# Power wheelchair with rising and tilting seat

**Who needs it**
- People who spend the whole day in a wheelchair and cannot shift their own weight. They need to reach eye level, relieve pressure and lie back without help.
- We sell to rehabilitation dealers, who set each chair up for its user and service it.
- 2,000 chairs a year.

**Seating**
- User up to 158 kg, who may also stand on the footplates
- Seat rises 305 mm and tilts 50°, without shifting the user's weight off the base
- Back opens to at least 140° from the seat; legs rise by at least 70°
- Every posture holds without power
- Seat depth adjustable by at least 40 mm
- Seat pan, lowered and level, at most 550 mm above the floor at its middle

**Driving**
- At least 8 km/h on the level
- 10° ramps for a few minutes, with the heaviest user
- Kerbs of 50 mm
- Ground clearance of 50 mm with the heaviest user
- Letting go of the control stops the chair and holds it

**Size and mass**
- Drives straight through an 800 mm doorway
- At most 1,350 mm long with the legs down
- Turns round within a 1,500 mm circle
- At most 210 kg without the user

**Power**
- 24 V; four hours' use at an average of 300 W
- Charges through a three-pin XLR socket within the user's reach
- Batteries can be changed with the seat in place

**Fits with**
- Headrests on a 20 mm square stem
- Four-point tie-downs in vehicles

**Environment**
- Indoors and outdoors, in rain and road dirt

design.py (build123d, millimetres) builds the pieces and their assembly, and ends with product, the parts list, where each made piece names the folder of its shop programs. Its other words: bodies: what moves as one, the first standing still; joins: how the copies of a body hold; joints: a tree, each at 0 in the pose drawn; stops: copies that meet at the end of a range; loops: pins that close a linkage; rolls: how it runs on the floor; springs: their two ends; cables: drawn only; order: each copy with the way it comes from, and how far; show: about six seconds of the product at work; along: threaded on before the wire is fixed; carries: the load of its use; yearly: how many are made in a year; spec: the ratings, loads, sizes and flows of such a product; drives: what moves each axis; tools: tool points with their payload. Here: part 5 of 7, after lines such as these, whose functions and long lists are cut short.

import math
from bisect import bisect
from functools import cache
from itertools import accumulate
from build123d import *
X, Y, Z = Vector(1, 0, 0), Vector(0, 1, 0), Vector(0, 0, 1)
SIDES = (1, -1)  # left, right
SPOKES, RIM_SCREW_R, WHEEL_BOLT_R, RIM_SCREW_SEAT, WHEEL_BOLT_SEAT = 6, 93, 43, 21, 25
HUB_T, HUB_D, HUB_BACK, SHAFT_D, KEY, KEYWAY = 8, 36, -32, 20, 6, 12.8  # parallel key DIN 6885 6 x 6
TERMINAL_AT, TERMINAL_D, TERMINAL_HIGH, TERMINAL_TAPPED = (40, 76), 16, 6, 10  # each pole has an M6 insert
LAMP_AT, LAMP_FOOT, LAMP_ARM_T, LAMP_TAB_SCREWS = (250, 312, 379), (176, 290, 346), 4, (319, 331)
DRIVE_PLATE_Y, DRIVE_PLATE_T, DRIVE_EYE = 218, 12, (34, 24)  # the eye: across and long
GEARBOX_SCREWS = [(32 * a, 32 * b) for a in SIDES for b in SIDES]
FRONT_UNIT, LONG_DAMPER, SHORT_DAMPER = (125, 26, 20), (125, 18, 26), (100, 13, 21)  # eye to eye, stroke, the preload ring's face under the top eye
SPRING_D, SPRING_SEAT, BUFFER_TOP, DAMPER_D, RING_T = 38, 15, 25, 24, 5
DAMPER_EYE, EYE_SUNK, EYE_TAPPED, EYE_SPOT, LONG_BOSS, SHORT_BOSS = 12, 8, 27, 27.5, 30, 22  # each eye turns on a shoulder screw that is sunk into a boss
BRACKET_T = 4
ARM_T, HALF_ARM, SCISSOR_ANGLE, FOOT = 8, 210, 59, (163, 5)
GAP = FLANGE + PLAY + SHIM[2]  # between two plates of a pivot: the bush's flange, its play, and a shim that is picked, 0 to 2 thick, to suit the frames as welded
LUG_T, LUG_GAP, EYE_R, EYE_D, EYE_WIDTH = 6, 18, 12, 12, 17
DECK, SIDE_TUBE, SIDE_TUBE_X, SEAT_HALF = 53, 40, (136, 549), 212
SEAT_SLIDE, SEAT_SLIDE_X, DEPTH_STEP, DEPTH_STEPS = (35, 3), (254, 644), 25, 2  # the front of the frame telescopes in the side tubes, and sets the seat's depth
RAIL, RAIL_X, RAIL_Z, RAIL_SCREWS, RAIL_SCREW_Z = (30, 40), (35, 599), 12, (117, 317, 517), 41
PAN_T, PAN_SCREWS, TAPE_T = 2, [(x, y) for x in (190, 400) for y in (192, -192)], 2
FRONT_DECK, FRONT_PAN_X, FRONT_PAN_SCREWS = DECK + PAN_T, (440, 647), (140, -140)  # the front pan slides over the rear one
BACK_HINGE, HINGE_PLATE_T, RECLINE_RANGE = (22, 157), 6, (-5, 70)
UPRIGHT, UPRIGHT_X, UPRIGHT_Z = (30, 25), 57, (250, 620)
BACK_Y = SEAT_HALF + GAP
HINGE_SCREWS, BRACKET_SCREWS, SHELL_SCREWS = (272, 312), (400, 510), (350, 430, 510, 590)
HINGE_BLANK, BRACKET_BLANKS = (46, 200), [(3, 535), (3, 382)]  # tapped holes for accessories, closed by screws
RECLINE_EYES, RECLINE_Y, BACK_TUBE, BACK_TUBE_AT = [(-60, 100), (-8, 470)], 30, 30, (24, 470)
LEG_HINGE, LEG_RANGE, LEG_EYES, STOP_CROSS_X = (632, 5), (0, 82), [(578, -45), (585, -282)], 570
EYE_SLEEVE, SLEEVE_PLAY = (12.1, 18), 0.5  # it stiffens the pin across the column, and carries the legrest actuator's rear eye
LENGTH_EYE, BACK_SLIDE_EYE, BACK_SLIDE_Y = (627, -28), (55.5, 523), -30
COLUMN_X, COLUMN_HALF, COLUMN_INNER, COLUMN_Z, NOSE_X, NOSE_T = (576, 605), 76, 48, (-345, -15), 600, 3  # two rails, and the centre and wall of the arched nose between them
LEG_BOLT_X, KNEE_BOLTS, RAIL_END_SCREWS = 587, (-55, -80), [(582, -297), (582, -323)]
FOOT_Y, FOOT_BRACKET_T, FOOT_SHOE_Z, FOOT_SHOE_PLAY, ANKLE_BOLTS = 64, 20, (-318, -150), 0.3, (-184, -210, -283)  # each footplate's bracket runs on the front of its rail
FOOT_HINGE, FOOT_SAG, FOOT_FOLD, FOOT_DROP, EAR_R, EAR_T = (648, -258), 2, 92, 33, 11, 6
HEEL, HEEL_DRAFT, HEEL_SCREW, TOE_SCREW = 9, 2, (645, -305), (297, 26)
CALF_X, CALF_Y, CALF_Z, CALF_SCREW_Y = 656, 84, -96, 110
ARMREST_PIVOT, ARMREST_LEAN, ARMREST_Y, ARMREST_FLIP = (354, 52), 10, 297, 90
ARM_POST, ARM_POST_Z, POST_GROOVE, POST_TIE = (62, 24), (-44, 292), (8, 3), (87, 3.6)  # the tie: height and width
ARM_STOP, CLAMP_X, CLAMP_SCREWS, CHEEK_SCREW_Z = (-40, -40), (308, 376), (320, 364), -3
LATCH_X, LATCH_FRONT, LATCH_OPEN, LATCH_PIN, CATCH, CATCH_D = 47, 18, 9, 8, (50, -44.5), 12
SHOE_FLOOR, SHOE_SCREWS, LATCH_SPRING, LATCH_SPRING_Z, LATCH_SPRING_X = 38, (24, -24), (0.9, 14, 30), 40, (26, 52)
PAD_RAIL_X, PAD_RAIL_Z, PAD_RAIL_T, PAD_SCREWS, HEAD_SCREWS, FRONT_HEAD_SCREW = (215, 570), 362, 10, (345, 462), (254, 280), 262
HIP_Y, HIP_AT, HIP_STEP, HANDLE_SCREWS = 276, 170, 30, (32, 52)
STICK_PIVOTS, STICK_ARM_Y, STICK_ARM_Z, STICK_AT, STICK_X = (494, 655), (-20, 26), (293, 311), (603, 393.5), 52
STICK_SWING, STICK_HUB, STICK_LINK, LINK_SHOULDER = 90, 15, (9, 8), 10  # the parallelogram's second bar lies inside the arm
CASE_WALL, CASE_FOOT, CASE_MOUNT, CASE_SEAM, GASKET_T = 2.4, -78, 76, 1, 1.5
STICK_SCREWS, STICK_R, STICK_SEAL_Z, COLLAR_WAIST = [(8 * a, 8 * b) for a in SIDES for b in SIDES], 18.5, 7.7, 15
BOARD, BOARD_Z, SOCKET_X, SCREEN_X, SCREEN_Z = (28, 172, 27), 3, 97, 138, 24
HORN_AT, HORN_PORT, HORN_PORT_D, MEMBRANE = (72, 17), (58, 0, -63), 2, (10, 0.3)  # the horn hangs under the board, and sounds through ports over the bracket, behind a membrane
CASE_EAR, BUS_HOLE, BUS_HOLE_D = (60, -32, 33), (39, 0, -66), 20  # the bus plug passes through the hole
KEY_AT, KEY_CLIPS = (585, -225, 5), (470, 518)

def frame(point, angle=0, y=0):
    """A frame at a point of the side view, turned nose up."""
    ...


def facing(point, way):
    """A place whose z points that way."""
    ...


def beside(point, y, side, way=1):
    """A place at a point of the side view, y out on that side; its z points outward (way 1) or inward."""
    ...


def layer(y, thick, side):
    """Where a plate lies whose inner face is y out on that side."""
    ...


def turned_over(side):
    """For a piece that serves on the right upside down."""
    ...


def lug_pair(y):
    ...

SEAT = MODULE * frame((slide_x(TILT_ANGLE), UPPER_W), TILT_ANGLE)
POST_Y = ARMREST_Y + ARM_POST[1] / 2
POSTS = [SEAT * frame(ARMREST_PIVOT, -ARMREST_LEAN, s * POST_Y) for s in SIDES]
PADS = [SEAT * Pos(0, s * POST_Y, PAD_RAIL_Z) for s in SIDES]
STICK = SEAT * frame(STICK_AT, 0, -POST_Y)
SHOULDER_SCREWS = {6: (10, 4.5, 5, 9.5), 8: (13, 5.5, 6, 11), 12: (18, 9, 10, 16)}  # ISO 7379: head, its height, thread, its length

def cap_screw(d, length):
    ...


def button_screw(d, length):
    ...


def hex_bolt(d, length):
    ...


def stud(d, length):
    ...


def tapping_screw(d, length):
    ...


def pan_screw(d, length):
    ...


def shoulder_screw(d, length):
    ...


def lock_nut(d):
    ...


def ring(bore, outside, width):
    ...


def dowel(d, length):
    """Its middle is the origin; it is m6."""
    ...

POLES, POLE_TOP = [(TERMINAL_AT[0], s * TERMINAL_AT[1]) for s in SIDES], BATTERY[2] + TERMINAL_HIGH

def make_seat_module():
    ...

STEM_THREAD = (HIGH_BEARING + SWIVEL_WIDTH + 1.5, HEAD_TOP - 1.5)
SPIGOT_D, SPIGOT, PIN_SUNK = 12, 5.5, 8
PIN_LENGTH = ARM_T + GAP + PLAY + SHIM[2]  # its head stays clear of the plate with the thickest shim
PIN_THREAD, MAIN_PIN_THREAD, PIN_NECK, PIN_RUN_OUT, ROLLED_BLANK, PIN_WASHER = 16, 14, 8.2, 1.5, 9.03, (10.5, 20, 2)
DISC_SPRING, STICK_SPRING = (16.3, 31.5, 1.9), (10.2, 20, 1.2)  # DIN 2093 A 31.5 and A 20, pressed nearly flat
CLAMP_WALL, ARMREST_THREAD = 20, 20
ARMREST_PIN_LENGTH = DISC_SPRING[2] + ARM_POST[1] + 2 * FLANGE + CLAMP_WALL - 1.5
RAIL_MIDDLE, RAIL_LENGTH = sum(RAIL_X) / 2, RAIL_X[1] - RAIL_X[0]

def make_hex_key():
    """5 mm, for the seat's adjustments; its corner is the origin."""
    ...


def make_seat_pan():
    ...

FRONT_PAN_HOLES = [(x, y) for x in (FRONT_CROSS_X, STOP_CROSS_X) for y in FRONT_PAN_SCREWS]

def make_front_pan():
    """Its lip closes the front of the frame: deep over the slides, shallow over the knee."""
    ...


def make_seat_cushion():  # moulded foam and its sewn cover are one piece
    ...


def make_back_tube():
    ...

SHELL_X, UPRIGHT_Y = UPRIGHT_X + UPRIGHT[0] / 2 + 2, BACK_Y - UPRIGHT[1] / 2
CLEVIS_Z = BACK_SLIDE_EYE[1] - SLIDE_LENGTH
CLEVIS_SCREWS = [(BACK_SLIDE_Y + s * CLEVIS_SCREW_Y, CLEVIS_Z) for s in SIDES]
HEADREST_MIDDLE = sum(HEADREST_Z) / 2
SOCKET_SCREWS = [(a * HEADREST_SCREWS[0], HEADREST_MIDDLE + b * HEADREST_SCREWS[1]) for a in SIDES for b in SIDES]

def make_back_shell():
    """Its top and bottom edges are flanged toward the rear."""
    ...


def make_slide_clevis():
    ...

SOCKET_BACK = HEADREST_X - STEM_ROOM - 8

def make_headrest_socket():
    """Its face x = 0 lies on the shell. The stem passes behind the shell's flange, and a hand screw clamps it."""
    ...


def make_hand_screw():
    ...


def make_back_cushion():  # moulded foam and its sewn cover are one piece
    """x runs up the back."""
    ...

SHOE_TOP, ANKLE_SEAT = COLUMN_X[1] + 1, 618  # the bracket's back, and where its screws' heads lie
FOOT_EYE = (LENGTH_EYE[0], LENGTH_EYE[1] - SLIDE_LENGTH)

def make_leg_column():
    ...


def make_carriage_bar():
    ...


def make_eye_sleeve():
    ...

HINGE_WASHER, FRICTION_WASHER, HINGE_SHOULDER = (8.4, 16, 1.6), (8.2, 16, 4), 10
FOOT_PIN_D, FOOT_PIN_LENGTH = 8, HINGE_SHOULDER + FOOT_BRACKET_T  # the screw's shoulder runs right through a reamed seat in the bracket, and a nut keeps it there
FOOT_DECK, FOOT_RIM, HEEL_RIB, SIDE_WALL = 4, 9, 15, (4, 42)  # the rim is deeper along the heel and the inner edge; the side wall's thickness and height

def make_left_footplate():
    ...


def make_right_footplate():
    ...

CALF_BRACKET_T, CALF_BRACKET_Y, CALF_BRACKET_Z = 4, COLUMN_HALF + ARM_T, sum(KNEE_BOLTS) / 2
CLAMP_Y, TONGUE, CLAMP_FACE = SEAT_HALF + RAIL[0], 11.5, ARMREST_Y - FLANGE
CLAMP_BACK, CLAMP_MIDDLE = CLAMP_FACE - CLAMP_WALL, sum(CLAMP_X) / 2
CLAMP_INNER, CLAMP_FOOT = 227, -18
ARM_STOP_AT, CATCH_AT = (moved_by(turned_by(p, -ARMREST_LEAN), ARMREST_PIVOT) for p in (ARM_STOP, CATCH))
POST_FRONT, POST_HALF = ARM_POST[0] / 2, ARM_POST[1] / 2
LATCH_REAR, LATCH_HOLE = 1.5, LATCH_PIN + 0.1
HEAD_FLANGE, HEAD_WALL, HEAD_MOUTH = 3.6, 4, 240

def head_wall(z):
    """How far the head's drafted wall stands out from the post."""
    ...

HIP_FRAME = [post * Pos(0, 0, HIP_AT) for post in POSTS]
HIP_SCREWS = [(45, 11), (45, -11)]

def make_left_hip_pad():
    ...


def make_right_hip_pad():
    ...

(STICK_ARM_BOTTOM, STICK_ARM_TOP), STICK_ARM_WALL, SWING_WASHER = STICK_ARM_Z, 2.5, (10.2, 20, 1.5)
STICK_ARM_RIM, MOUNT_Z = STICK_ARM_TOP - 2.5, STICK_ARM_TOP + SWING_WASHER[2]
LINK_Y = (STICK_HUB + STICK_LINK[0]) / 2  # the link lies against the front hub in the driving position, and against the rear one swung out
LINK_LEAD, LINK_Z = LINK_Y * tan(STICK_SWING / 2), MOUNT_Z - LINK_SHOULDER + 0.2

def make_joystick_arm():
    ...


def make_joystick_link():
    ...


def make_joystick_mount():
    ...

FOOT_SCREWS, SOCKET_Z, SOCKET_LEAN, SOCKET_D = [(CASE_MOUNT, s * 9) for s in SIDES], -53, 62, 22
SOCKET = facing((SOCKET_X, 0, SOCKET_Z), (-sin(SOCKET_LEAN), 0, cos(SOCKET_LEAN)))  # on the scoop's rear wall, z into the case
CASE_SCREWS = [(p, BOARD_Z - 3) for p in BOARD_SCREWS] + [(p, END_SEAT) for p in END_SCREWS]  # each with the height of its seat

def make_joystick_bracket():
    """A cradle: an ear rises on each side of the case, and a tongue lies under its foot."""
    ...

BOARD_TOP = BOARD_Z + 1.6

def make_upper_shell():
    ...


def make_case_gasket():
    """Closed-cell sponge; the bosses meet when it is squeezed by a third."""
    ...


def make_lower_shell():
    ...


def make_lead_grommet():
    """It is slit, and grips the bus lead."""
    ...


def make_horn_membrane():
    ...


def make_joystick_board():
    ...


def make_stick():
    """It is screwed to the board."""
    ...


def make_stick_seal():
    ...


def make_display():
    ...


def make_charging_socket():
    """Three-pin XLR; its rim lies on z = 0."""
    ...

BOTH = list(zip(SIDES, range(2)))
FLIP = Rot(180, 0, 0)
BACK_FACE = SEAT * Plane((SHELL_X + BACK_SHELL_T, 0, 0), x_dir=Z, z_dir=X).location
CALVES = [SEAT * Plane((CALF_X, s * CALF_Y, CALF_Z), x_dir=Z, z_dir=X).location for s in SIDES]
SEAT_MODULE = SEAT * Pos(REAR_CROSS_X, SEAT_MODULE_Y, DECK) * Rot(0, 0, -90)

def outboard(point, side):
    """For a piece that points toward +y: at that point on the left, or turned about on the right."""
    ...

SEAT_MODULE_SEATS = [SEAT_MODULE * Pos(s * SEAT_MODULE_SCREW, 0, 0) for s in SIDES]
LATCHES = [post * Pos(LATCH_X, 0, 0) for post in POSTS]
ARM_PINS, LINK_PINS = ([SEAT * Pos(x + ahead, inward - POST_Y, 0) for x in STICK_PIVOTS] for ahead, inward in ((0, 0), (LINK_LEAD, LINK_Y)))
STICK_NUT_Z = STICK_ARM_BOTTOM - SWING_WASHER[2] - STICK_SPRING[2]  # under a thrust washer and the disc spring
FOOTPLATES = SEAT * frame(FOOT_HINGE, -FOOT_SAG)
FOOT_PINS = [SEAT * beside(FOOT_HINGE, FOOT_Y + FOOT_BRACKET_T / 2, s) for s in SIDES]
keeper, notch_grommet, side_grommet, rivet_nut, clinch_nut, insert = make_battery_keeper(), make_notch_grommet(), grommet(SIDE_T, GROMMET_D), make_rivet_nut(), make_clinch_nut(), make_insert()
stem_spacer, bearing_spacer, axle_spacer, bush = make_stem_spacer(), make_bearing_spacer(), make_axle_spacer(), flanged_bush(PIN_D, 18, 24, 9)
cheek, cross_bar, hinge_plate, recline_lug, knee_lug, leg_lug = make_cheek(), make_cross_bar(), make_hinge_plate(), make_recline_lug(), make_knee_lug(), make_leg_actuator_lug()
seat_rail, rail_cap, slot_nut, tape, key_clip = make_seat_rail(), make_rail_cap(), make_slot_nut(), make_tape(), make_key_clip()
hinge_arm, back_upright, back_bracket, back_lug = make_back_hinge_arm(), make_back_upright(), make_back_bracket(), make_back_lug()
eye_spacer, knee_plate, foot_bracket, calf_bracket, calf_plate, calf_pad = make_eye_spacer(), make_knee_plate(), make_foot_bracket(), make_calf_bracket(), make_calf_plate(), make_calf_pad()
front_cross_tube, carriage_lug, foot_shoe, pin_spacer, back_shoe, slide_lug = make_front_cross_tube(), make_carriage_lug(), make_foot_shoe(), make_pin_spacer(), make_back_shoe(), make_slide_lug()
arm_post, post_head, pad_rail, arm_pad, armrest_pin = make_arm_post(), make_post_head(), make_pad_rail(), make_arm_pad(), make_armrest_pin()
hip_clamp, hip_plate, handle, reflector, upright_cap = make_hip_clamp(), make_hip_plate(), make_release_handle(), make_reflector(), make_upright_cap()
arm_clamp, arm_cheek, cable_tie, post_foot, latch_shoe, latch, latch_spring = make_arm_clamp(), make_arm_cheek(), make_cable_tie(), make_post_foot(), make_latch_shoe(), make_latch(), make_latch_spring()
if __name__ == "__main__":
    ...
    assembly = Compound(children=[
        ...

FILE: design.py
        *[SEAT * lug * recline_lug for lug in lug_pair(RECLINE_Y)],  # Recline lug
        *[SEAT * layer(COLUMN_HALF + ARM_T + GAP, LUG_T, s) * knee_lug for s in SIDES],  # Knee lug
        *[SEAT * lug * leg_lug for lug in lug_pair(0)],  # Legrest actuator lug
        *[SEAT * outboard((RAIL_MIDDLE, SEAT_HALF, RAIL_Z), s) * seat_rail for s in SIDES],  # Seat rail
        *[SEAT * Plane((x, s * SEAT_HALF, RAIL_Z + RAIL[1] / 2), x_dir=Y * s, z_dir=way).location * rail_cap for x, way in zip(RAIL_X, (-X, X)) for s in SIDES],  # Rail cap
        *[SEAT * beside((x, RAIL_SCREW_Z), SEAT_HALF - t, s, -1) * button_screw(6, 16) for s in SIDES for x, t in zip(RAIL_SCREWS, (HINGE_PLATE_T, 2 + SEAT_SLIDE[1], 2 + SEAT_SLIDE[1]))],  # Rail screw
        *[SEAT * Pos(x, *KEY_AT[1:]) * key_clip for x in KEY_CLIPS],  # Key clip
        SEAT * Pos(*KEY_AT) * make_hex_key(),  # Hex key-1
        SEAT_MODULE * make_seat_module(),  # Seat module-1
        *[place * Pos(0, 0, 4) * button_screw(5, 16) for place in SEAT_MODULE_SEATS],  # Seat module screw
        SEAT * make_seat_pan(),  # Seat pan-1
        *[SEAT * Pos(x, y, FRONT_DECK) * tapping_screw(4.8, 13) for x, y in PAN_SCREWS],  # Pan screw
        SEAT * make_front_pan(),  # Front pan-1
        *[SEAT * Pos(x, y, FRONT_DECK + PAN_T) * button_screw(5, 8) for x, y in FRONT_PAN_HOLES],  # Front pan screw
        *[place * Pos(x, s * 125, 0) * tape for place, x in ((SEAT * Pos(0, 0, DECK + PAN_T), 290), (BACK_FACE, 480)) for s in SIDES],  # Hook-and-loop tape
        SEAT * Pos(0, 0, DECK + PAN_T + TAPE_T) * make_seat_cushion(),  # Seat cushion-1

        *[SEAT * layer(BACK_Y, ARM_T, s) * hinge_arm for s in SIDES],  # Back hinge arm
        *[SEAT * Pos(UPRIGHT_X, s * UPRIGHT_Y, 0) * back_upright for s in SIDES],  # Back upright
        *[SEAT * Pos(UPRIGHT_X, s * UPRIGHT_Y, UPRIGHT_Z[1]) * upright_cap for s in SIDES],  # Upright cap
        *[SEAT * layer(BACK_Y, BRACKET_T, s) * back_bracket for s in SIDES],  # Back bracket
        SEAT * frame(BACK_TUBE_AT) * make_back_tube(),  # Back tube-1
        *[SEAT * lug * back_lug for lug in lug_pair(RECLINE_Y)],  # Back lug
        *[SEAT * beside((UPRIGHT_X, z), BACK_Y + t, s) * button_screw(6, 16) for s in SIDES for places, t in ((HINGE_SCREWS, ARM_T), (BRACKET_SCREWS, BRACKET_T)) for z in places],  # Back screw
        *[SEAT * beside(p, BACK_Y + t, s) * button_screw(6, 8) for s in SIDES for places, t in (([HINGE_BLANK], ARM_T), (BRACKET_BLANKS, BRACKET_T)) for p in places],  # Blanking screw
        SEAT * Pos(SHELL_X, 0, 0) * make_back_shell(),  # Back shell-1
        *[SEAT * Pos(UPRIGHT_X, s * UPRIGHT_Y, 0) * back_shoe for s in SIDES],  # Back shoe
        *[BACK_FACE * Pos(z, -s * UPRIGHT_Y, 0) * tapping_screw(4.2, 13) for s in SIDES for z in SHELL_SCREWS],  # Shell screw
        *[SEAT * lug * slide_lug for lug in lug_pair(BACK_SLIDE_Y)],  # Slide lug
        SEAT * Pos(SHELL_X, BACK_SLIDE_Y, CLEVIS_Z) * make_slide_clevis(),  # Slide clevis-1
        *[BACK_FACE * Pos(z, -y, 0) * button_screw(6, 8) for y, z in CLEVIS_SCREWS],  # Clevis screw
        SEAT * Pos(SHELL_X, 0, 0) * make_headrest_socket(),  # Headrest socket-1
        *[BACK_FACE * Pos(z, -y, 0) * button_screw(6, 8) for y, z in SOCKET_SCREWS],  # Socket screw
        SEAT * facing((SHELL_X + SOCKET_BACK - 6, 0, HEADREST_MIDDLE), -X) * make_hand_screw(),  # Hand screw-1
        BACK_FACE * Pos(0, 0, TAPE_T) * make_back_cushion(),  # Back cushion-1

        SEAT * make_leg_column(),  # Legrest column-1
        SEAT * beside(LEG_EYES[1], 0, 1) * dowel(EYE_D, 120),  # Column pin-1
        SEAT * beside(LENGTH_EYE, 0, 1) * dowel(EYE_D, 100),  # Length actuator pin-1
        *[SEAT * beside(LENGTH_EYE, LUG_GAP / 2, s) * pin_spacer for s in SIDES],  # Pin spacer
        *[SEAT * beside(p, COLUMN_HALF, s) * cap_screw(5, 8) for s in SIDES for p in RAIL_END_SCREWS],  # Rail end screw
        SEAT * beside(FOOT_EYE, 0, 1) * dowel(EYE_D, 30),  # Carriage pin-1
        SEAT * beside(LEG_EYES[1], COLUMN_INNER - SLEEVE_PLAY, 1, -1) * make_eye_sleeve(),  # Eye sleeve-1
        *[SEAT * beside(LEG_EYES[1], LUG_GAP / 2 + SLEEVE_PLAY, s) * eye_spacer for s in SIDES],  # Eye spacer
        *[SEAT * layer(COLUMN_HALF, ARM_T, s) * knee_plate for s in SIDES],  # Knee plate
        *[SEAT * beside((LEG_BOLT_X, z), CALF_BRACKET_Y + CALF_BRACKET_T, s) * cap_screw(8, 35) for s in SIDES for z in KNEE_BOLTS],  # Column screw
        *[SEAT * Pos(0, s * FOOT_Y, 0) * foot_bracket for s in SIDES],  # Foot bracket
        SEAT * make_carriage_bar(),  # Carriage bar-1
        *[SEAT * lug * carriage_lug for lug in lug_pair(0)],  # Carriage lug
        *[SEAT * Pos(0, s * FOOT_Y, 0) * foot_shoe for s in SIDES],  # Foot shoe
        *[SEAT * facing((ANKLE_SEAT, s * FOOT_Y, z), X) * cap_screw(6, 20) for s in SIDES for z in ANKLE_BOLTS],  # Foot shoe screw
        *[SEAT * facing((HEEL_SCREW[0], s * FOOT_Y, HEEL_SCREW[1]), -Z) * cap_screw(6, 10) for s in SIDES],  # Heel screw
        *[place * Pos(0, 0, HINGE_SHOULDER) * shoulder_screw(FOOT_PIN_D, FOOT_PIN_LENGTH) for place in FOOT_PINS],  # Footplate screw
        *[place * Pos(0, 0, -FOOT_BRACKET_T) * FLIP * lock_nut(6) for place in FOOT_PINS],  # Footplate nut
        *[place * ring(*HINGE_WASHER) for place in FOOT_PINS],  # Footplate washer
        *[FOOTPLATES * facing((TOE_SCREW[0], s * TOE_SCREW[1], -FOOT_DROP - FOOT_RIM), -Z) * cap_screw(6, 8) for s in SIDES],  # Toe screw
        *[place * Pos(0, 0, HINGE_SHOULDER - FRICTION_WASHER[2]) * ring(*FRICTION_WASHER) for place in FOOT_PINS],  # Friction washer
        FOOTPLATES * make_left_footplate(),  # Left footplate-1
        FOOTPLATES * make_right_footplate(),  # Right footplate-1
        *[SEAT * Pos(0, 0, CALF_BRACKET_Z) * turned_over(s) * calf_bracket for s in SIDES],  # Calf bracket
        *[SEAT * facing((CALF_X + 3, s * CALF_SCREW_Y, z), X) * button_screw(6, 8) for s in SIDES for z in KNEE_BOLTS],  # Calf screw
        *[calf * calf_plate for calf in CALVES],  # Calf plate
        *[calf * Pos(0, 0, 3) * calf_pad for calf in CALVES],  # Calf pad

        *[SEAT * outboard((CLAMP_MIDDLE, 0, 0), s) * arm_clamp for s in SIDES],  # Armrest clamp
        *[SEAT * layer(CLAMP_BACK, CLAMP_WALL, s) * arm_cheek for s in SIDES],  # Armrest cheek
        *[SEAT * beside((x, CHEEK_SCREW_Z), CLAMP_INNER, s, -1) * cap_screw(8, 65) for s in SIDES for x in CLAMP_SCREWS],  # Cheek screw
        *[SEAT * beside((x, RAIL_Z + RAIL[1] / 2), CLAMP_Y - 2.5, s) * slot_nut for s in SIDES for x in CLAMP_SCREWS],  # Slot nut
        *[SEAT * beside((x, RAIL_Z + RAIL[1] / 2), CLAMP_Y + TONGUE, s) * cap_screw(6, 20) for s in SIDES for x in CLAMP_SCREWS],  # Clamp screw
        *[SEAT * beside(ARM_STOP_AT, CLAMP_FACE, s) * ring(13, 20, 2) for s in SIDES],  # Stop washer
        *[SEAT * beside(ARM_STOP_AT, CLAMP_FACE + 2, s) * cap_screw(12, 20) for s in SIDES],  # Armrest stop screw
        *[SEAT * beside(CATCH_AT, CLAMP_FACE, s) * dowel(CATCH_D, 2 * CLAMP_WALL) for s in SIDES],  # Catch pin
        *[post * arm_post for post in POSTS],  # Armrest post
        *[post * Pos(0, 0, POST_TIE[0]) * cable_tie for post in POSTS],  # Cable tie
        *[post * Pos(0, 0, ARM_POST_Z[0]) * FLIP * post_foot for post in POSTS],  # Post foot
        *[post * beside((0, 0), ARM_POST[1] / 2, s) * bush for post in POSTS for s in SIDES],  # Armrest bush
        *[POSTS[k] * beside((0, 0), ARM_POST[1] / 2 + 1, s) * ring(*DISC_SPRING) for s, k in BOTH],  # Disc spring
        *[POSTS[k] * beside((0, 0), ARM_POST[1] / 2 + 1 + DISC_SPRING[2], s) * armrest_pin for s, k in BOTH],  # Armrest pin
        *[SEAT * beside(ARMREST_PIVOT, CLAMP_BACK, s, -1) * ring(13, 24, 2.5) for s in SIDES],  # Armrest washer
        *[SEAT * beside(ARMREST_PIVOT, CLAMP_BACK - 2.5, s, -1) * lock_nut(12) for s in SIDES],  # Armrest nut
        *[post * post_head for post in POSTS],  # Post head
        *[POSTS[k] * beside((0, z), POST_HALF + head_wall(z), s) * button_screw(6, 12) for s, k in BOTH for z in HEAD_SCREWS],  # Head screw
        *[post * facing((POST_FRONT + head_wall(FRONT_HEAD_SCREW), 0, FRONT_HEAD_SCREW), X) * button_screw(6, 16) for post in POSTS],  # Front head screw
        *[pad * pad_rail for pad in PADS],  # Pad rail
        *[pad * Pos(x, 0, -HEAD_FLANGE) * FLIP * button_screw(6, 12) for pad in PADS for x in PAD_SCREWS],  # Pad screw
        *[pad * arm_pad for pad in PADS],  # Arm pad
        *[HIP_FRAME[k] * Rot(180 * k, 0, 0) * hip_clamp for s, k in BOTH],  # Hip pad clamp
        *[place * facing((55, 0, 0), X) * button_screw(6, 35) for place in HIP_FRAME],  # Hip clamp screw
        *[HIP_FRAME[k] * layer(HIP_Y - POST_Y, 3, s) * hip_plate for s, k in BOTH],  # Hip plate
        *[HIP_FRAME[k] * beside(p, HIP_Y - POST_Y, s, -1) * clinch_nut for s, k in BOTH for p in HIP_SCREWS],  # Clinch nut
        *[HIP_FRAME[k] * beside(p, 6, s) * cap_screw(6, 45) for s, k in BOTH for p in HIP_SCREWS],  # Hip plate screw
        HIP_FRAME[0] * Pos(0, HIP_Y - POST_Y, 0) * make_left_hip_pad(),  # Left hip pad-1
        HIP_FRAME[1] * Pos(0, POST_Y - HIP_Y, 0) * make_right_hip_pad(),  # Right hip pad-1
        *[post * latch_shoe for post in POSTS],  # Latch shoe
        *[post * facing((SHOE_FLOOR, 0, z), X) * cap_screw(5, 20) for post in POSTS for z in SHOE_SCREWS],  # Shoe screw
        *[place * latch for place in LATCHES],  # Armrest latch
        *[place * beside((0, 0), 0, 1) * dowel(LATCH_PIN, ARM_POST[1]) for place in LATCHES],  # Latch pin
        *[post * facing((LATCH_SPRING_X[0], 0, LATCH_SPRING_Z), X) * latch_spring for post in POSTS],  # Latch spring
        *[place * Plane((LATCH_FRONT, 0, 0), x_dir=Z, z_dir=X).location * handle for place in LATCHES],  # Armrest handle
        *[place * facing((LATCH_REAR, 0, z), -X) * tapping_screw(2.9, 25) for place in LATCHES for z in HANDLE_SCREWS],  # Handle screw
        *[POSTS[k] * facing((0, s * ARM_POST[1] / 2 + 2.5 * (s > 0), 0), -Y) * reflector for s, k in BOTH],  # Reflector

        SEAT * Pos(0, -POST_Y, 0) * make_joystick_mount(),  # Joystick mount-1
        SEAT * Pos(0, -POST_Y, 0) * make_joystick_arm(),  # Joystick arm-1
        ARM_PINS[0] * Pos(0, 0, PAD_RAIL_Z + PAD_RAIL_T) * stud(10, 110),  # Joystick stud-1

        ARM_PINS[1] * Pos(0, 0, MOUNT_Z + 3) * hex_bolt(10, 60),  # Joystick bolt-1
        *[place * Pos(0, 0, z) * ring(*SWING_WASHER) for place in ARM_PINS for z in (STICK_ARM_TOP, STICK_ARM_BOTTOM - SWING_WASHER[2])],  # Swing washer
        *[place * Pos(0, 0, STICK_NUT_Z) * ring(*STICK_SPRING) for place in ARM_PINS],  # Swing spring
        *[place * Pos(0, 0, STICK_NUT_Z) * FLIP * lock_nut(10) for place in ARM_PINS],  # Joystick nut
        SEAT * Pos(LINK_LEAD, LINK_Y - POST_Y, LINK_Z) * make_joystick_link(),  # Joystick link-1
        *[place * Pos(0, 0, MOUNT_Z - LINK_SHOULDER) * FLIP * shoulder_screw(6, LINK_SHOULDER) for place in LINK_PINS],  # Link screw
        *[place * Pos(0, 0, MOUNT_Z - 1.6) * ring(6.4, 12, 1.6) for place in LINK_PINS],  # Link washer
        STICK * make_joystick_bracket(),  # Joystick bracket-1
        *[STICK * Pos(*p, CASE_FOOT - 3) * FLIP * tapping_screw(4.2, 13) for p in FOOT_SCREWS],  # Joystick screw
        *[STICK * beside(CASE_EAR[:2], CASE_EAR[2] + 3, s) * button_screw(4, 10) for s in SIDES],  # Ear screw
        *[STICK * beside(CASE_EAR[:2], CASE_EAR[2], s) * insert for s in SIDES],  # Ear insert
        STICK * make_lower_shell(),  # Joystick lower shell-1
        STICK * make_upper_shell(),  # Joystick upper shell-1
        STICK * make_case_gasket(),  # Case gasket-1
        STICK * Pos(*BUS_HOLE) * make_lead_grommet(),  # Lead grommet-1
        STICK * Pos(*HORN_PORT) * make_horn_membrane(),  # Horn membrane-1
        *[STICK * Pos(*p, seat) * FLIP * tapping_screw(2.9, 13) for p, seat in CASE_SCREWS],  # Case screw
        STICK * Pos(0, 0, BOARD_Z) * make_joystick_board(),  # Joystick board-1
        STICK * Pos(STICK_X, 0, BOARD_TOP) * make_stick(),  # Stick-1
        STICK * Pos(STICK_X, 0, BOARD_TOP + STICK_SEAL_Z) * make_stick_seal(),  # Stick seal-1
        *[STICK * Pos(STICK_X + x, y, BOARD_Z) * FLIP * pan_screw(3, 6) for x, y in STICK_SCREWS],  # Stick screw
        STICK * Pos(SCREEN_X, 0, SCREEN_Z) * make_display(),  # Display-1
        STICK * SOCKET * make_charging_socket(),  # Charging socket-1
    ])


# Product

STEEL, STRONG, BLACK, ANODISED, PLASTIC = "mild steel S235", "structural steel S355", "#17181a paint", "#17181a anodised", "#26282b plastic"


def made(material, finish, *names, **more):
    return {name: {"folder": name.lower().replace(" ", "_").replace("-", "_"), "material": material, "finish": finish, **more} for name in names}


def bought(what, *names, **more):
    return {name: {"bought": what, **more} for name in names}


def thread(male, d, start, end):
    return {"male": male, "d": d, "pitch": {3: 0.5, 4: 0.7, 5: 0.8, 6: 1, 8: 1.25, 10: 1.5, 12: 1.75, 24: 1.5}[d], "from": list(start), "to": list(end)}


def shoulder(d, length, *names):
    _, _, size, run = SHOULDER_SCREWS[d]
    return bought(f"shoulder screw ISO 7379 {d} x {length}, M{size}, thread lock", *names, material="steel", finish="blackened steel", threads=[thread(True, size, (0, 0, -length), (0, 0, -length - run))])


def n(name, *numbers):
    """Copies by their numbers; a range gives several."""
    return [f"{name}-{k}" for number in numbers or (1,) for k in (number if isinstance(number, range) else (number,))]


def nth(name, k, each=1):
    """The k-th set of so many copies, counted from 0."""
    return n(name, range(k * each + 1, (k + 1) * each + 1))


def pair(*names):
    return [copy for name in names for copy in n(name, 1, 2)]


def point(place, x=0, y=0, z=0):
    """Unrounded, as is way(): the loops of the linkages close only on exact points and axes."""
    return list((place * Pos(x, y, z)).position)


def way(place, x=0, y=0, z=0):
    return list(((place * Pos(x, y, z)).position - place.position).normalized())


WORLD = Location()
HANDS = ("left", "right")
ARMS = ("Front left caster arm", "Front right caster arm", "Rear left caster arm", "Rear right caster arm")
CORNER_NAMES = ("front left", "front right", "rear left", "rear right")
GEARMOTOR = "geared DC motor 24 V 450 W, 24 N m at 150 rpm, 4-pole brushed, right-angle 26.8:1, spring-applied brake, suppressed, left or right"
LAMP = "LED headlamp with indicator, {}, 24 V 3 W"
DAMPER = "oil damper for a coil-over spring, {} between 12 mm bushed eyes, {} stroke, with rebound stop and rubber bump stop"
LIFT_UNIT = "linear actuator 24 V 200 W, 12 kN, 100 stroke, self-locking lead screw, end switches, potentiometer"
TILT_UNIT = "linear actuator 24 V 120 W, 12 kN, 60 stroke, self-locking lead screw, end switches, potentiometer"
RECLINE_UNIT = "linear actuator 24 V 60 W, 3.5 kN, 120 stroke, self-locking lead screw, end switches, potentiometer"
LEG_UNIT = "linear actuator 24 V 80 W, 6 kN, 100 stroke, self-locking lead screw, end switches, potentiometer"
SLIDE_UNIT = "linear actuator 24 V 30 W, 1 kN, holds 2.5 kN, 120 stroke, self-locking lead screw, end switches, potentiometer"

pieces = {
    **made(STEEL, BLACK, "Box floor", "Front wall", "Rear wall", "Top bar", "Wall lug", "Battery sled", "Battery tray", "Battery keeper", "Rear seat post", "Post gusset", "Rear seat bracket", "Mudguard stay"),
    **made(STEEL, BLACK, "Inner tie", "Outer tie", "Scissor bridge", "Rear guard", "Lower cable guide", "Upper cable guide", "Guide stud", "Left side tube", "Right side tube", "Back bracket", "Joystick bracket", "Calf bracket"),
    **made(STRONG, BLACK, "Box side", "Front post", "Front seat bracket", "Tie-down loop", "Left lamp bracket", "Right lamp bracket", "Caster fork", "Front strip", "Nose bar", "Cross bar", "Back tube"),
    **made(STRONG, "chrome", "Caster arm axle"),
    **made("alloy steel 42CrMo4", "chrome", "Drive arm axle"),
    **made(STRONG, BLACK, "Long damper boss", "Short damper boss", "Front pivot plate", "Rear pivot plate"),
    **made(STRONG, BLACK, "Left drive arm", "Right drive arm", "Lower channel", "Upper channel", "Tilt track", "Track stop", "Frame tube", "Frame lug", "Foot block", "Pivot boss", "Roller boss", "Inner scissor arm", "Outer scissor arm", "Lift lever", "Lever tube", "Lift lug", "Upper side plate"),
    **made(STRONG, BLACK, "Tilt arm", "Tilt beam", "Tilt lug", "Seat cheek", "Rear cross tube", "Front cross tube", "Hinge plate", "Recline lug", "Knee lug", "Legrest actuator lug", "Back hinge arm", "Back lug", "Knee plate", "Hub", "Hub flange"),
    **made(STRONG, BLACK, "Left seat slide", "Right seat slide", "Carriage bar", "Carriage lug", "Slide lug"),
    **made("brass C360", "brass", "Foot shoe"),
    **made("acetal (POM)", PLASTIC, "Back shoe"),
    **made("alloy steel 42CrMo4", BLACK, "Caster stem", threads=[thread(True, 12, *((0, 0, z) for z in STEM_THREAD))]),
    **made("bolt steel 23MnB4", "zinc steel", "Pivot pin", threads=[thread(True, 10, (0, 0, -PIN_LENGTH - SPIGOT - PIN_RUN_OUT), (0, 0, -PIN_LENGTH - PIN_THREAD))]),  # fitted with thread lock
    **made("bolt steel 23MnB4", "zinc steel", "Main pivot pin", threads=[thread(True, 10, (0, 0, -PIN_LENGTH - PIN_SUNK - PIN_RUN_OUT), (0, 0, -PIN_LENGTH - PIN_SUNK - MAIN_PIN_THREAD))]),  # fitted with thread lock, 45 N m
    **made("bolt steel 23MnB4", "zinc steel", "Long roller pin", "Short roller pin"),
    **made("alloy steel 42CrMo4", "zinc steel", "Armrest pin", threads=[thread(True, 12, (0, 0, -ARMREST_PIN_LENGTH - 3), (0, 0, -ARMREST_PIN_LENGTH - ARMREST_THREAD))]),
    **made(STEEL, "zinc steel", "Stem spacer", "Bearing spacer", "Axle spacer"),
    **made("alloy steel 42CrMo4", "zinc steel", "Eye sleeve"),
    **made("spring steel", "#b3161f paint", "Front spring", "Drive spring", "Rear spring"),
    **made("aluminium A356", "#2b2d30 paint", *ARMS),
    **made("aluminium A380", "#2b2d30 paint", "Outer rim", "Inner rim", "Left footplate", "Right footplate", "Joystick arm"),
    **made("aluminium 5052-H32", BLACK, "Seat pan", "Front pan", "Back shell", "Calf plate", "Hip plate"),
    **made("aluminium 6063-T6", ANODISED, "Seat rail", "Legrest column", "Armrest clamp", "Hip pad clamp", "Latch shoe", "Joystick mount", "Pin spacer", "Eye spacer", "Slide clevis", "Headrest socket"),
    **made("aluminium 6061-T6", ANODISED, "Pad rail", threads=[thread(False, d, (x, 0, 0), (x, 0, PAD_RAIL_T)) for d, x in ((10, STICK_PIVOTS[0]), *((6, x) for x in PAD_SCREWS))]),
    **made("aluminium 6063-T6", "aluminium", "Armrest post", "Back upright"),
    **made("aluminium 6061-T6", ANODISED, "Foot bracket", "Armrest cheek", "Joystick link"),
    **made("steel C45", "#e9e6d2 paint", "Armrest latch"),
    **made("stainless steel 304", "steel", "Latch spring"),
    **made("phenolic laminate", PLASTIC, "Short roller", "Lift rest", "Tilt rest"),
    **made("ASA", PLASTIC, "Front cover", "Rear cover", "Battery lid", "Shroud", "Joystick lower shell", "Joystick upper shell"),
    **made("TPE", PLASTIC, "Rail cap", "Post foot", "Upright cap"),
    **made("TPE", "#2a78d4 plastic", "Swivel cap"),
    **made("ASA", "#e9e6d2 plastic", "Armrest handle"),
    **made("PA6-GF30", PLASTIC, "Caster rim", "Post head"),
    # Polyurethane: the cushions in sewn covers, the pads with an integral skin
    **made("foam", "#2f4468 fabric", "Seat cushion", "Back cushion"),
    **made("foam", "#34363a plastic", "Arm pad", "Calf pad", "Left hip pad", "Right hip pad"),
    **made("FR4", "green", "Joystick board"),
    **made("foam", "black rubber", "Case gasket"),  # closed-cell EPDM, self-adhesive on one side
    **bought("sealed lead-acid battery 12 V 55 Ah", "Battery", material="lead", finish="dark grey plastic", grams=17500, threads=[thread(False, 6, (*p, POLE_TOP), (*p, POLE_TOP - TERMINAL_TAPPED)) for p in POLES]),
    **bought("tinned crimp cable lug 16 mm2, M6", "Cable lug", material="copper", finish="zinc steel"),
    **bought("insulating boot for an M6 battery terminal and a 16 mm2 lead", "Terminal boot", material="rubber EPDM", finish="black rubber"),
    **bought("webbing strap 25 wide with cam buckle and eyelets, 2.5 kN", "Battery strap", material="fabric", finish="black fabric", grams=70),
    **bought("wheelchair power module 24 V, 2 x 90 A, with brake, lighting and 15 A actuator outputs and CAN bus", "Power module", material="aluminium", finish=BLACK, grams=1200),
    **bought("seat control module 24 V, five 15 A actuator channels, CAN bus", "Seat module", material="ABS", finish=PLASTIC, grams=260),
    **bought("bolt-down fuse 100 A 32 V in its holder", "Fuse holder", material="PA6", finish=PLASTIC, grams=60),
    **bought("rubber grommet 36 x 32 for 3 mm sheet", "Grommet", material="rubber EPDM", finish="black rubber"),
    **bought("rubber grommet 36 x 32 for 6 mm sheet", "Side grommet", material="rubber EPDM", finish="black rubber"),
    **bought("open rubber grommet 22 x 18 for 3 mm sheet", "Notch grommet", material="rubber EPDM", finish="black rubber"),
    **bought("knurled blind rivet nut M5, flush head", "Rivet nut", material="steel", finish="zinc steel", threads=[thread(False, 5, (0, 0, -4), (0, 0, -10))]),
    **bought("hexagon spacer M5 x 45, male-female", "Cover spacer", material="steel", finish="zinc steel", threads=[thread(True, 5, (0, 0, 0), (0, 0, -10)), thread(False, 5, (0, 0, 45), (0, 0, 33))]),
    **bought("push-in LED indicator lamp 24 V 1 W, amber", "Rear indicator", material="PC", finish="#f0a020 plastic", grams=14),
    **bought("push-in LED tail lamp 24 V 1 W, red", "Tail lamp", material="PC", finish="#c0281e plastic", grams=14),
    **bought(LAMP.format("left"), "Left lamp", material="PC", finish=PLASTIC, grams=110, threads=[thread(False, 5, LAMP_FOOT, Vector(LAMP_FOOT) + Z * 15)]),
    **bought(LAMP.format("right"), "Right lamp", material="PC", finish=PLASTIC, grams=110, threads=[thread(False, 5, (LAMP_FOOT[0], -LAMP_FOOT[1], LAMP_FOOT[2]), (LAMP_FOOT[0], -LAMP_FOOT[1], LAMP_FOOT[2] + 15))]),
    **bought("lens of the LED headlamp with indicator", "Headlamp lens", "Indicator lens", material="PC", finish="#dfe5ea plastic"),
    **bought(GEARMOTOR, "Left gearmotor", material="steel", finish=BLACK, grams=7900, threads=[thread(False, 8, (x, DRIVE_PLATE_Y, z), (x, DRIVE_PLATE_Y - 18, z)) for x, z in GEARBOX_SCREWS]),
    **bought(GEARMOTOR, "Right gearmotor", material="steel", finish=BLACK, grams=7900, threads=[thread(False, 8, (x, -DRIVE_PLATE_Y, z), (x, 18 - DRIVE_PLATE_Y, z)) for x, z in GEARBOX_SCREWS]),
    **bought(GEARMOTOR, "Gearmotor shaft", material="steel", finish="steel", grams=420, threads=[thread(True, 12, (0, 0, HUB_T - 1), (0, 0, 25))]),
    **bought(GEARMOTOR, "Freewheel lever", material="PA6", finish="#d8242c plastic", grams=15),
    **bought("solid wheelchair tyre 3.00-8", "Drive tyre", material="rubber NR", finish="#303032 rubber", grams=3300),
    **bought("solid ribbed caster tyre 7 x 1 3/4", "Caster tyre", material="rubber NR", finish="#38383a rubber", grams=520),
    **bought("flanged plain bush 16 x 18 x 9, steel-backed, PTFE-lined, 250 MPa", "Pivot bush", material="steel", finish="zinc steel"),
    **bought("flanged plain bush 16 x 18 x 9", "Armrest bush", material="PA6-GF30", finish="dark grey plastic"),
    **bought("flanged plain bush 25 x 28 x 11, tinned steel back, PTFE-lined, 250 MPa", "Arm bush", material="steel", finish="zinc steel"),
    **bought("flanged plain bush 20 x 23 x 11.5, tinned steel back, PTFE-lined, 250 MPa", "Drive arm bush", material="steel", finish="zinc steel"),
    **bought("large washer ISO 7093, 10.5 x 30 x 2.5", "Arm washer", material="steel", finish="blackened steel"),
    **bought("large washer ISO 7093, 5.3 x 15 x 1.2", "Strap washer", material="steel", finish="zinc steel"),
    **bought("spring lock washer 6.4 x 12 x 1.6", "Terminal washer", material="spring steel", finish="zinc steel"),
    **bought("ISO4017 M10x20, thread lock", "Arm screw", finish="blackened steel"),
    **bought(DAMPER.format(*FRONT_UNIT), "Front damper", material="steel", finish=BLACK, grams=165, threads=[thread(True, DAMPER_D, (0, 0, -12), (0, 0, -45))]),
    **bought(DAMPER.format(*FRONT_UNIT), "Front damper rod", material="steel", finish="chrome", grams=95),
    **bought(DAMPER.format(*FRONT_UNIT), "Front damper buffer", material="rubber NR", finish="black rubber"),
    **bought(DAMPER.format(*LONG_DAMPER), "Long damper", material="steel", finish=BLACK, grams=170, threads=[thread(True, DAMPER_D, (0, 0, -12), (0, 0, -45))]),
    **bought(DAMPER.format(*LONG_DAMPER), "Long damper rod", material="steel", finish="chrome", grams=90),
    **bought(DAMPER.format(*LONG_DAMPER), "Long damper buffer", material="rubber NR", finish="black rubber"),
    **bought(DAMPER.format(*SHORT_DAMPER), "Short damper", material="steel", finish=BLACK, grams=130, threads=[thread(True, DAMPER_D, (0, 0, -12), (0, 0, -45))]),
    **bought(DAMPER.format(*SHORT_DAMPER), "Short damper rod", material="steel", finish="chrome", grams=85),
    **bought(DAMPER.format(*SHORT_DAMPER), "Short damper buffer", material="rubber NR", finish="black rubber"),
    **bought("preload ring M24 x 1.5 for a coil-over damper", "Preload ring", material="steel", finish="blackened steel", threads=[thread(False, DAMPER_D, (0, 0, 0), (0, 0, RING_T))]),
    **bought("parabolic rubber buffer 25 x 16 with a stud M6 x 10, thread lock", "Motor buffer", material="rubber NR", finish="black rubber", grams=16, threads=[thread(True, 6, (0, 0, 0), (0, 0, -10))]),
    **bought("snap-on lid for cable trunking 38 wide, 58 long", "Guide cover", material="PVC", finish="#3a3c38 plastic", flexible=True),
    **bought("BEARING 6003", "Swivel bearing outer ring", "Swivel bearing inner ring"),
    **bought("BEARING 608", "Caster bearing outer ring", "Caster bearing inner ring"),
    **bought(LIFT_UNIT, "Lift actuator", material="aluminium", finish=BLACK, grams=2500),
    **bought(LIFT_UNIT, "Lift actuator rod", material="steel", finish="chrome", grams=550),
    **bought(TILT_UNIT, "Tilt actuator", material="aluminium", finish=BLACK, grams=2100),
    **bought(TILT_UNIT, "Tilt actuator rod", material="steel", finish="chrome", grams=550),
    **bought(RECLINE_UNIT, "Recline actuator", material="aluminium", finish=BLACK, grams=1200),
    **bought(RECLINE_UNIT, "Recline actuator rod", material="steel", finish="chrome", grams=300),
    **bought(LEG_UNIT, "Legrest actuator", material="aluminium", finish=BLACK, grams=1300),
    **bought(LEG_UNIT, "Legrest actuator rod", material="steel", finish="chrome", grams=270),
    **bought(SLIDE_UNIT, "Slide actuator", material="aluminium", finish=BLACK, grams=450),
    **bought(SLIDE_UNIT, "Slide actuator rod", material="steel", finish="chrome", grams=250),
    **bought("hardened dowel pin ISO 8734 12 m6 x 120", "Column pin", material="hardened steel", finish="blackened steel"),
    **bought("hardened dowel pin ISO 8734 12 m6 x 100", "Length actuator pin", material="hardened steel", finish="blackened steel"),
    **bought("hardened dowel pin ISO 8734 12 m6 x 30", "Carriage pin", material="hardened steel", finish="blackened steel"),
    **bought("hardened dowel pin ISO 8734 12 m6 x 40", "Catch pin", material="hardened steel", finish="blackened steel"),
    **bought("hardened dowel pin ISO 8734 8 m6 x 24", "Latch pin", material="hardened steel", finish="steel"),
    **bought("self-adhesive hook-and-loop tape 50 wide", "Hook-and-loop tape", material="fabric", finish="black fabric"),
    **bought("T-slot nut M6", "Slot nut", material="steel", finish="zinc steel", threads=[thread(False, 6, (0, 0, 0), (0, 0, -6))]),
    **bought("star knob DIN 6336, 32 across, M8 x 15, nylon patch", "Hand screw", material="PA6", finish=PLASTIC, grams=20, threads=[thread(True, 8, (0, 0, 0), (0, 0, -15))]),
    **bought("self-adhesive amber reflector", "Reflector", material="acrylic", finish="#f2a516 plastic"),
    **bought("self-adhesive acoustic vent of water-repellent polyester, 10 across", "Horn membrane", material="PET", finish="black fabric"),
    **bought("two-axis Hall-effect joystick 5 V, two outputs an axis, with knob and sealed gaiter, board mounting", "Stick", material="PA6", finish="black rubber", grams=70, threads=[thread(False, 3, (*p, 0), (*p, 6)) for p in STICK_SCREWS]),
    **bought("ORING 34x2", "Stick seal", material="rubber EPDM"),
    **bought("slit sealing grommet 20 for a 5 mm lead", "Lead grommet", material="rubber EPDM", finish="black rubber"),
    **bought("colour display with keypad, 5 V 0.4 W, SPI, bonded lens", "Display", material="glass", finish="#101820 plastic", grams=25),
    **bought("XLR socket, 3 pins, 12 A", "Charging socket", material="PA6", finish=PLASTIC, grams=12),
    **shoulder(EYE_D, DAMPER_EYE + EYE_SUNK, "Damper screw"),
    **shoulder(EYE_D, 30, "Eye pin"),
    **shoulder(FOOT_PIN_D, FOOT_PIN_LENGTH, "Footplate screw"),
    **shoulder(6, LINK_SHOULDER, "Link screw"),
    **bought("stud DIN 938 M10 x 100, 8.8, thread lock", "Joystick stud", material="steel", finish="zinc steel", threads=[thread(True, 10, (0, 0, 0), (0, 0, -10)), thread(True, 10, (0, 0, -84), (0, 0, -110))]),
    **bought("bronze thrust washer 10 x 20 x 1.5", "Swing washer", material="phosphor bronze", finish="brass"),
    **bought("disc spring DIN 2093 A 20, 1500 N", "Swing spring", material="spring steel", finish="zinc steel"),
    **bought("polyurethane washer 8 x 16 x 4", "Friction washer", material="TPU", finish="black rubber"),
    **bought("ISO4017 M10x60", "Joystick bolt"),
    **bought("ISO7089 M10", "Pivot washer"),
    **bought("ISO7089 M8", "Footplate washer"),
    **bought("ISO7089 M6", "Link washer"),
    **bought("ISO7045 M3x6, thread lock", "Stick screw"),
    **bought("disc spring DIN 2093 A 31.5, 3900 N", "Disc spring", material="spring steel", finish="zinc steel"),
    **bought("ribbed plug for tube 35 x 20 x 2", "Rear post plug", material="LDPE", finish=PLASTIC),
    **bought("shim ring DIN 988 16 x 22, picked from 0.1 to 2 thick", "Pivot shim", material="steel", finish="steel"),
    **bought("shim ring DIN 988 8 x 14 x 1", "Frame shim", material="steel", finish="steel"),
    **bought("hexagon key ISO 2936, 5 mm, long", "Hex key", material="steel", finish="zinc steel"),
    **bought("self-adhesive spring clip, 5 mm", "Key clip", material="PA6", finish=PLASTIC, flexible=True),
    **bought("ISO7380 M4x10", "Ear screw", finish="blackened steel"),
    **bought("ISO7380 M4x8, thread lock", "Roller pin screw", finish="blackened steel"),
    **bought("ISO7380 M4x12, thread lock", "Rest screw", finish="blackened steel"),
    **bought("ISO7380 M6x8, thread lock", "Clevis screw", "Socket screw", "Blanking screw", "Calf screw", finish="blackened steel"),
    **bought("ISO7380 M5x12, nylon patch", "Cover screw", "Fuse screw", finish="blackened steel"),
    **bought("ISO7380 M5x10, nylon patch", "Strap screw", finish="blackened steel"),
    **bought("ISO7380 M5x16, nylon patch", "Module screw", "Seat module screw", "Lamp screw", "Lamp bracket screw", finish="blackened steel"),
    **bought("ISO7380 M6x16, nylon patch", "Wall screw", finish="blackened steel"),
    **bought("ISO7380 M6x12, thread lock", "Guide screw", "Head screw", "Pad screw", finish="blackened steel"),
    **bought("ISO7380 M6x16, thread lock", "Rail screw", "Back screw", "Front head screw", finish="blackened steel"),
    **bought("ISO4762 M8x65, thread lock", "Cheek screw", finish="blackened steel"),
    **bought("cable tie 3.6 x 200", "Cable tie", material="PA6", finish=PLASTIC, flexible=True),
    **bought("ISO7380 M6x35, thread lock", "Hip clamp screw", finish="blackened steel"),
    **bought("ISO7380 M8x20", "Frame bolt", finish="zinc steel"),
    **bought("ISO7380 M10x14, thread lock", "Lever bolt", finish="zinc steel"),
    **bought("ISO4762 M5x20, thread lock", "Shoe screw", finish="blackened steel"),
    **bought("ISO4762 M5x30, thread lock", "Rim screw", finish="blackened steel"),
    **bought("ISO4762 M6x20, thread lock", "Clamp screw"),
    **bought("ISO4762 M6x45, thread lock", "Hip plate screw", finish="blackened steel"),
    **bought("ISO4762 M5x8, thread lock", "Rail end screw", finish="blackened steel"),
    **bought("ISO4762 M6x20, thread lock", "Foot shoe screw", finish="blackened steel"),
    **bought("ISO4762 M8x35, thread lock", "Column screw", finish="blackened steel"),
    **bought("ISO4762 M6x8, thread lock", "Toe screw", finish="blackened steel"),
    **bought("ISO4762 M6x10, thread lock", "Heel screw", finish="blackened steel"),
    **bought("ISO4762 M8x25, thread lock", "Gearbox screw"),
    **bought("ISO4762 M12x20, thread lock", "Armrest stop screw", finish="blackened steel"),
    **bought("ISO4017 M8x25, thread lock", "Wheel bolt"),
    **bought("ISO4017 M6x12", "Terminal screw"),
    **bought("ISO4017 M8x85", "Caster axle"),
    **bought("ISO7040 M6", "Footplate nut"),
    **bought("ISO7040 M8", "Axle nut", "Frame nut"),
    **bought("ISO7040 M10", "Eye nut", "Joystick nut"),
    **bought("ISO7040 M12", "Hub nut", "Stem nut", "Armrest nut"),
    **bought("ISO4035 M10, thread lock", "Jam nut"),
    **bought("CLINCH M6", "Clinch nut"),
    **bought("INSERT M4x6", "Ear insert"),
    **bought("ISO7089 M12", "Hub washer", "Armrest washer"),
    **bought("small washer ISO 7092, 13 x 20 x 2", "Stem washer", "Stop washer", material="steel", finish="zinc steel"),
    **bought("TAPPING 4.8x13", "Pan screw"),
    **bought("ISO7380 M5x8, thread lock", "Front pan screw", finish="blackened steel"),
    **bought("TAPPING 4.2x13", "Caster rim screw", "Joystick screw", "Shell screw", finish="blackened steel"),
    **bought("TAPPING 2.9x13", "Case screw", finish="blackened steel"),
    **bought("TAPPING 2.9x25", "Handle screw", finish="blackened steel"),
    **bought("RIVET 6x4.7", "Guide rivet"),
}

# In the order of DAMPERS: the name, the arm that it carries, its body, rod, buffer and spring
STRUTS = [
    (f"{axle.lower()} {hand} damper", arm.format(hand), *(nth(f"{size} damper{part}", k) for part in ("", " rod", " buffer")), nth(f"{axle} spring", k))
    for axle, arm, size in (("Front", "front {} arm", "Front"), ("Drive", "{} drive arm", "Long"), ("Rear", "rear {} arm", "Short"))
    for k, hand in enumerate(HANDS)
]

bodies = {"chassis": n("Box floor")}
for k, (name, _, body, piston_rod, bump_stop, _) in enumerate(STRUTS):
    bodies |= {name: body + nth("Preload ring", k), f"{name} rod": piston_rod + bump_stop}
for k, corner in enumerate(CORNER_NAMES):
    bodies[f"{corner} arm"] = n(ARMS[k]) + nth("Arm bush", k, 2) + nth("Swivel bearing outer ring", k, 2) + nth("Swivel cap", k) + n("Damper screw", (7, 8, 11, 12)[k])
    bodies[f"{corner} fork"] = [c for name, each in (("Caster fork", 1), ("Caster stem", 1), ("Stem spacer", 1), ("Stem washer", 1), ("Stem nut", 1), ("Swivel bearing inner ring", 2), ("Caster bearing inner ring", 2), ("Bearing spacer", 1), ("Axle spacer", 2), ("Caster axle", 1), ("Axle nut", 1)) for c in nth(name, k, each)]
    bodies[f"{corner} caster"] = nth("Caster tyre", k) + nth("Caster rim", k, 2) + nth("Caster rim screw", k, 4) + nth("Caster bearing outer ring", k, 2)
for k, hand in enumerate(HANDS):
    Hand = hand.title()
    bodies[f"front {hand} arm"] += nth("Drive arm axle", k) + n("Arm washer", 5 + k) + n("Arm screw", 5 + k)
    bodies[f"rear {hand} arm"] += nth("Motor buffer", k)
    bodies[f"{hand} drive arm"] = n(f"{Hand} drive arm") + n(f"{Hand} gearmotor") + n("Short damper boss", 3 + k) + n("Damper screw", 9 + k) + [c for name, each in (("Drive arm bush", 2), ("Tie-down loop", 1), ("Freewheel lever", 1), ("Gearbox screw", 4)) for c in nth(name, k, each)]
    bodies[f"{hand} wheel"] = [c for name, each in (("Gearmotor shaft", 1), ("Hub", 1), ("Hub flange", 1), ("Hub washer", 1), ("Hub nut", 1), ("Outer rim", 1), ("Inner rim", 1), ("Drive tyre", 1), ("Rim screw", SPOKES), ("Wheel bolt", 3)) for c in nth(name, k, each)]
    bodies[f"{hand} footplate"] = n(f"{Hand} footplate") + nth("Toe screw", k)
    bodies[f"{hand} armrest"] = n(f"{Hand} hip pad") + [c for name, each in (("Armrest post", 1), ("Armrest bush", 2), ("Post head", 1), ("Head screw", 2), ("Pad rail", 1), ("Pad screw", 2), ("Arm pad", 1), ("Hip pad clamp", 1), ("Hip clamp screw", 1), ("Hip plate", 1), ("Clinch nut", 2), ("Hip plate screw", 2), ("Reflector", 1)) for c in nth(name, k, each)]
    bodies[f"{hand} armrest"] += [c for name, each in (("Cable tie", 1), ("Post foot", 1), ("Front head screw", 1), ("Latch shoe", 1), ("Shoe screw", 2), ("Latch pin", 1), ("Latch spring", 1)) for c in nth(name, k, each)]
    bodies[f"{hand} latch"] = nth("Armrest latch", k) + nth("Armrest handle", k) + nth("Handle screw", k, 2)
for k, (body, names) in enumerate((("right armrest", ("Joystick mount", "Joystick stud")), ("joystick", ("Joystick bolt", "Joystick bracket", "Joystick lower shell", "Joystick upper shell", "Case gasket", "Lead grommet", "Horn membrane", "Joystick board", "Stick", "Stick seal", "Display", "Charging socket")))):
    bodies[body] = bodies.get(body, []) + [f"{name}-1" for name in names] + [c for name in ("Swing spring", "Joystick nut", "Link screw", "Link washer") for c in nth(name, k)]
bodies["joystick"] += pair("Joystick screw", "Ear screw", "Ear insert") + nth("Case screw", 0, 4) + nth("Stick screw", 0, 4)
bodies |= {
    "inner arms": pair("Inner scissor arm", "Lift lever", "Lift lug", "Roller boss", "Short roller", "Long roller pin") + nth("Roller pin screw", 0, 4) + n("Inner tie") + n("Scissor bridge") + n("Lever tube") + nth("Lever bolt", 0, 4) + nth("Pivot bush", 0, 4) + n("Eye pin", 2) + n("Eye nut", 2),
    "outer arms": pair("Outer scissor arm", "Short roller pin") + n("Short roller", 3, 4) + nth("Roller pin screw", 1, 4) + n("Outer tie") + pair("Pivot pin", "Pivot washer", "Jam nut") + n("Pivot shim", 3, 4) + n("Pivot bush", 5, 6),
    "upper frame": pair("Upper channel", "Tilt track", "Track stop", "Pivot boss", "Upper side plate", "Tilt rest") + nth("Rest screw", 2, 4) + n("Frame tube", 2) + n("Frame lug", 3, 4) + n("Nose bar") + n("Rear guard") + n("Pivot pin", 3, 4) + n("Main pivot pin", 3, 4) + nth("Pivot shim", 1, 4) + n("Eye pin", 3) + n("Eye nut", 3) + n("Guide stud", 2) + n("Guide screw", 2),
    "tilt arms": pair("Tilt arm", "Tilt lug") + n("Tilt beam") + n("Pivot bush", 7, 8, 9, 10) + n("Eye pin", 4) + n("Eye nut", 4),
    "seat": pair("Front cross tube", "Seat cheek", "Armrest clamp", "Armrest cheek", "Cross bar", "Hinge plate", "Recline lug", "Knee lug", "Legrest actuator lug", "Seat rail", "Hook-and-loop tape", "Armrest stop screw", "Stop washer", "Catch pin", "Armrest pin", "Armrest washer", "Armrest nut", "Disc spring", "Key clip", "Seat module screw")
    + [f"{name}-1" for name in ("Rear cross tube", "Left side tube", "Right side tube", "Left seat slide", "Right seat slide", "Seat pan", "Front pan", "Seat cushion", "Seat module", "Hex key")]
    + [c for name in ("Rail cap", "Cheek screw", "Slot nut", "Clamp screw", "Pan screw", "Front pan screw") for c in nth(name, 0, 4)] + nth("Rail screw", 0, 6)
    + n("Short roller", 5, 6) + n("Short roller pin", 3, 4) + nth("Roller pin screw", 2, 4) + n("Pivot pin", range(5, 11)) + n("Pivot washer", range(3, 9)) + n("Jam nut", range(3, 9)) + n("Rivet nut", 13, 14) + n("Pivot shim", range(9, 15)) + n("Eye pin", 5, 7) + n("Eye nut", 5, 7),
    "back": pair("Back hinge arm", "Back upright", "Upright cap", "Back bracket", "Back lug", "Slide lug") + n("Back tube") + nth("Back screw", 0, 8) + nth("Blanking screw", 0, 6) + n("Pivot bush", 11, 12) + n("Eye pin", 6, 8) + n("Eye nut", 6, 8) + n("Slide actuator", 2),
    "back shell": pair("Back shoe", "Clevis screw") + n("Back shell") + n("Back cushion") + n("Slide clevis") + n("Headrest socket") + n("Hand screw") + nth("Socket screw", 0, 4) + nth("Shell screw", 0, 8) + n("Hook-and-loop tape", 3, 4) + n("Eye pin", 9) + n("Eye nut", 9) + n("Slide actuator rod", 2),
    "legrest": pair("Eye spacer", "Pin spacer", "Knee plate", "Calf bracket", "Calf plate", "Calf pad") + n("Legrest column") + n("Column pin") + n("Eye sleeve") + n("Length actuator pin") + [c for name in ("Column screw", "Rail end screw", "Calf screw") for c in nth(name, 0, 4)] + n("Pivot bush", 13, 14),
    "foot carriage": pair("Foot bracket", "Foot shoe", "Carriage lug", "Heel screw", "Footplate screw", "Footplate nut", "Footplate washer", "Friction washer") + n("Carriage bar") + n("Carriage pin") + nth("Foot shoe screw", 0, 6),
    "leg length actuator": n("Slide actuator"),
    "leg length rod": n("Slide actuator rod"),
    "joystick arm": n("Joystick arm") + nth("Swing washer", 0, 4),
    "joystick link": n("Joystick link"),
    "lower guide": n("Lower cable guide") + n("Guide rivet") + pair("Guide cover"),
    "upper guide": n("Upper cable guide") + n("Guide cover", 3, 4),
    **{f"{name.lower()} {part}": n(f"{name} actuator{end}") for name in ("Lift", "Tilt", "Recline", "Legrest") for part, end in (("actuator", ""), ("rod", " rod"))},
}


def joined(how, first, others):
    return [[other, first[0], how] for other in others]


SIDE_TUBES, SEAT_SLIDES = (n(f"Left {name}") + n(f"Right {name}") for name in ("side tube", "seat slide"))
RIVETED = {"Front wall-1": range(1, 5), "Rear wall-1": range(5, 9), "Mudguard stay-1": range(9, 11), "Mudguard stay-2": range(11, 13), "Rear cross tube-1": range(13, 15)}
joins = [
    *joined("weld", n("Box floor"), pair("Box side") + n("Front wall")),
    *joined("weld", n("Battery sled"), n("Battery tray")),
    *joined("rests", n("Box floor"), n("Battery sled")),
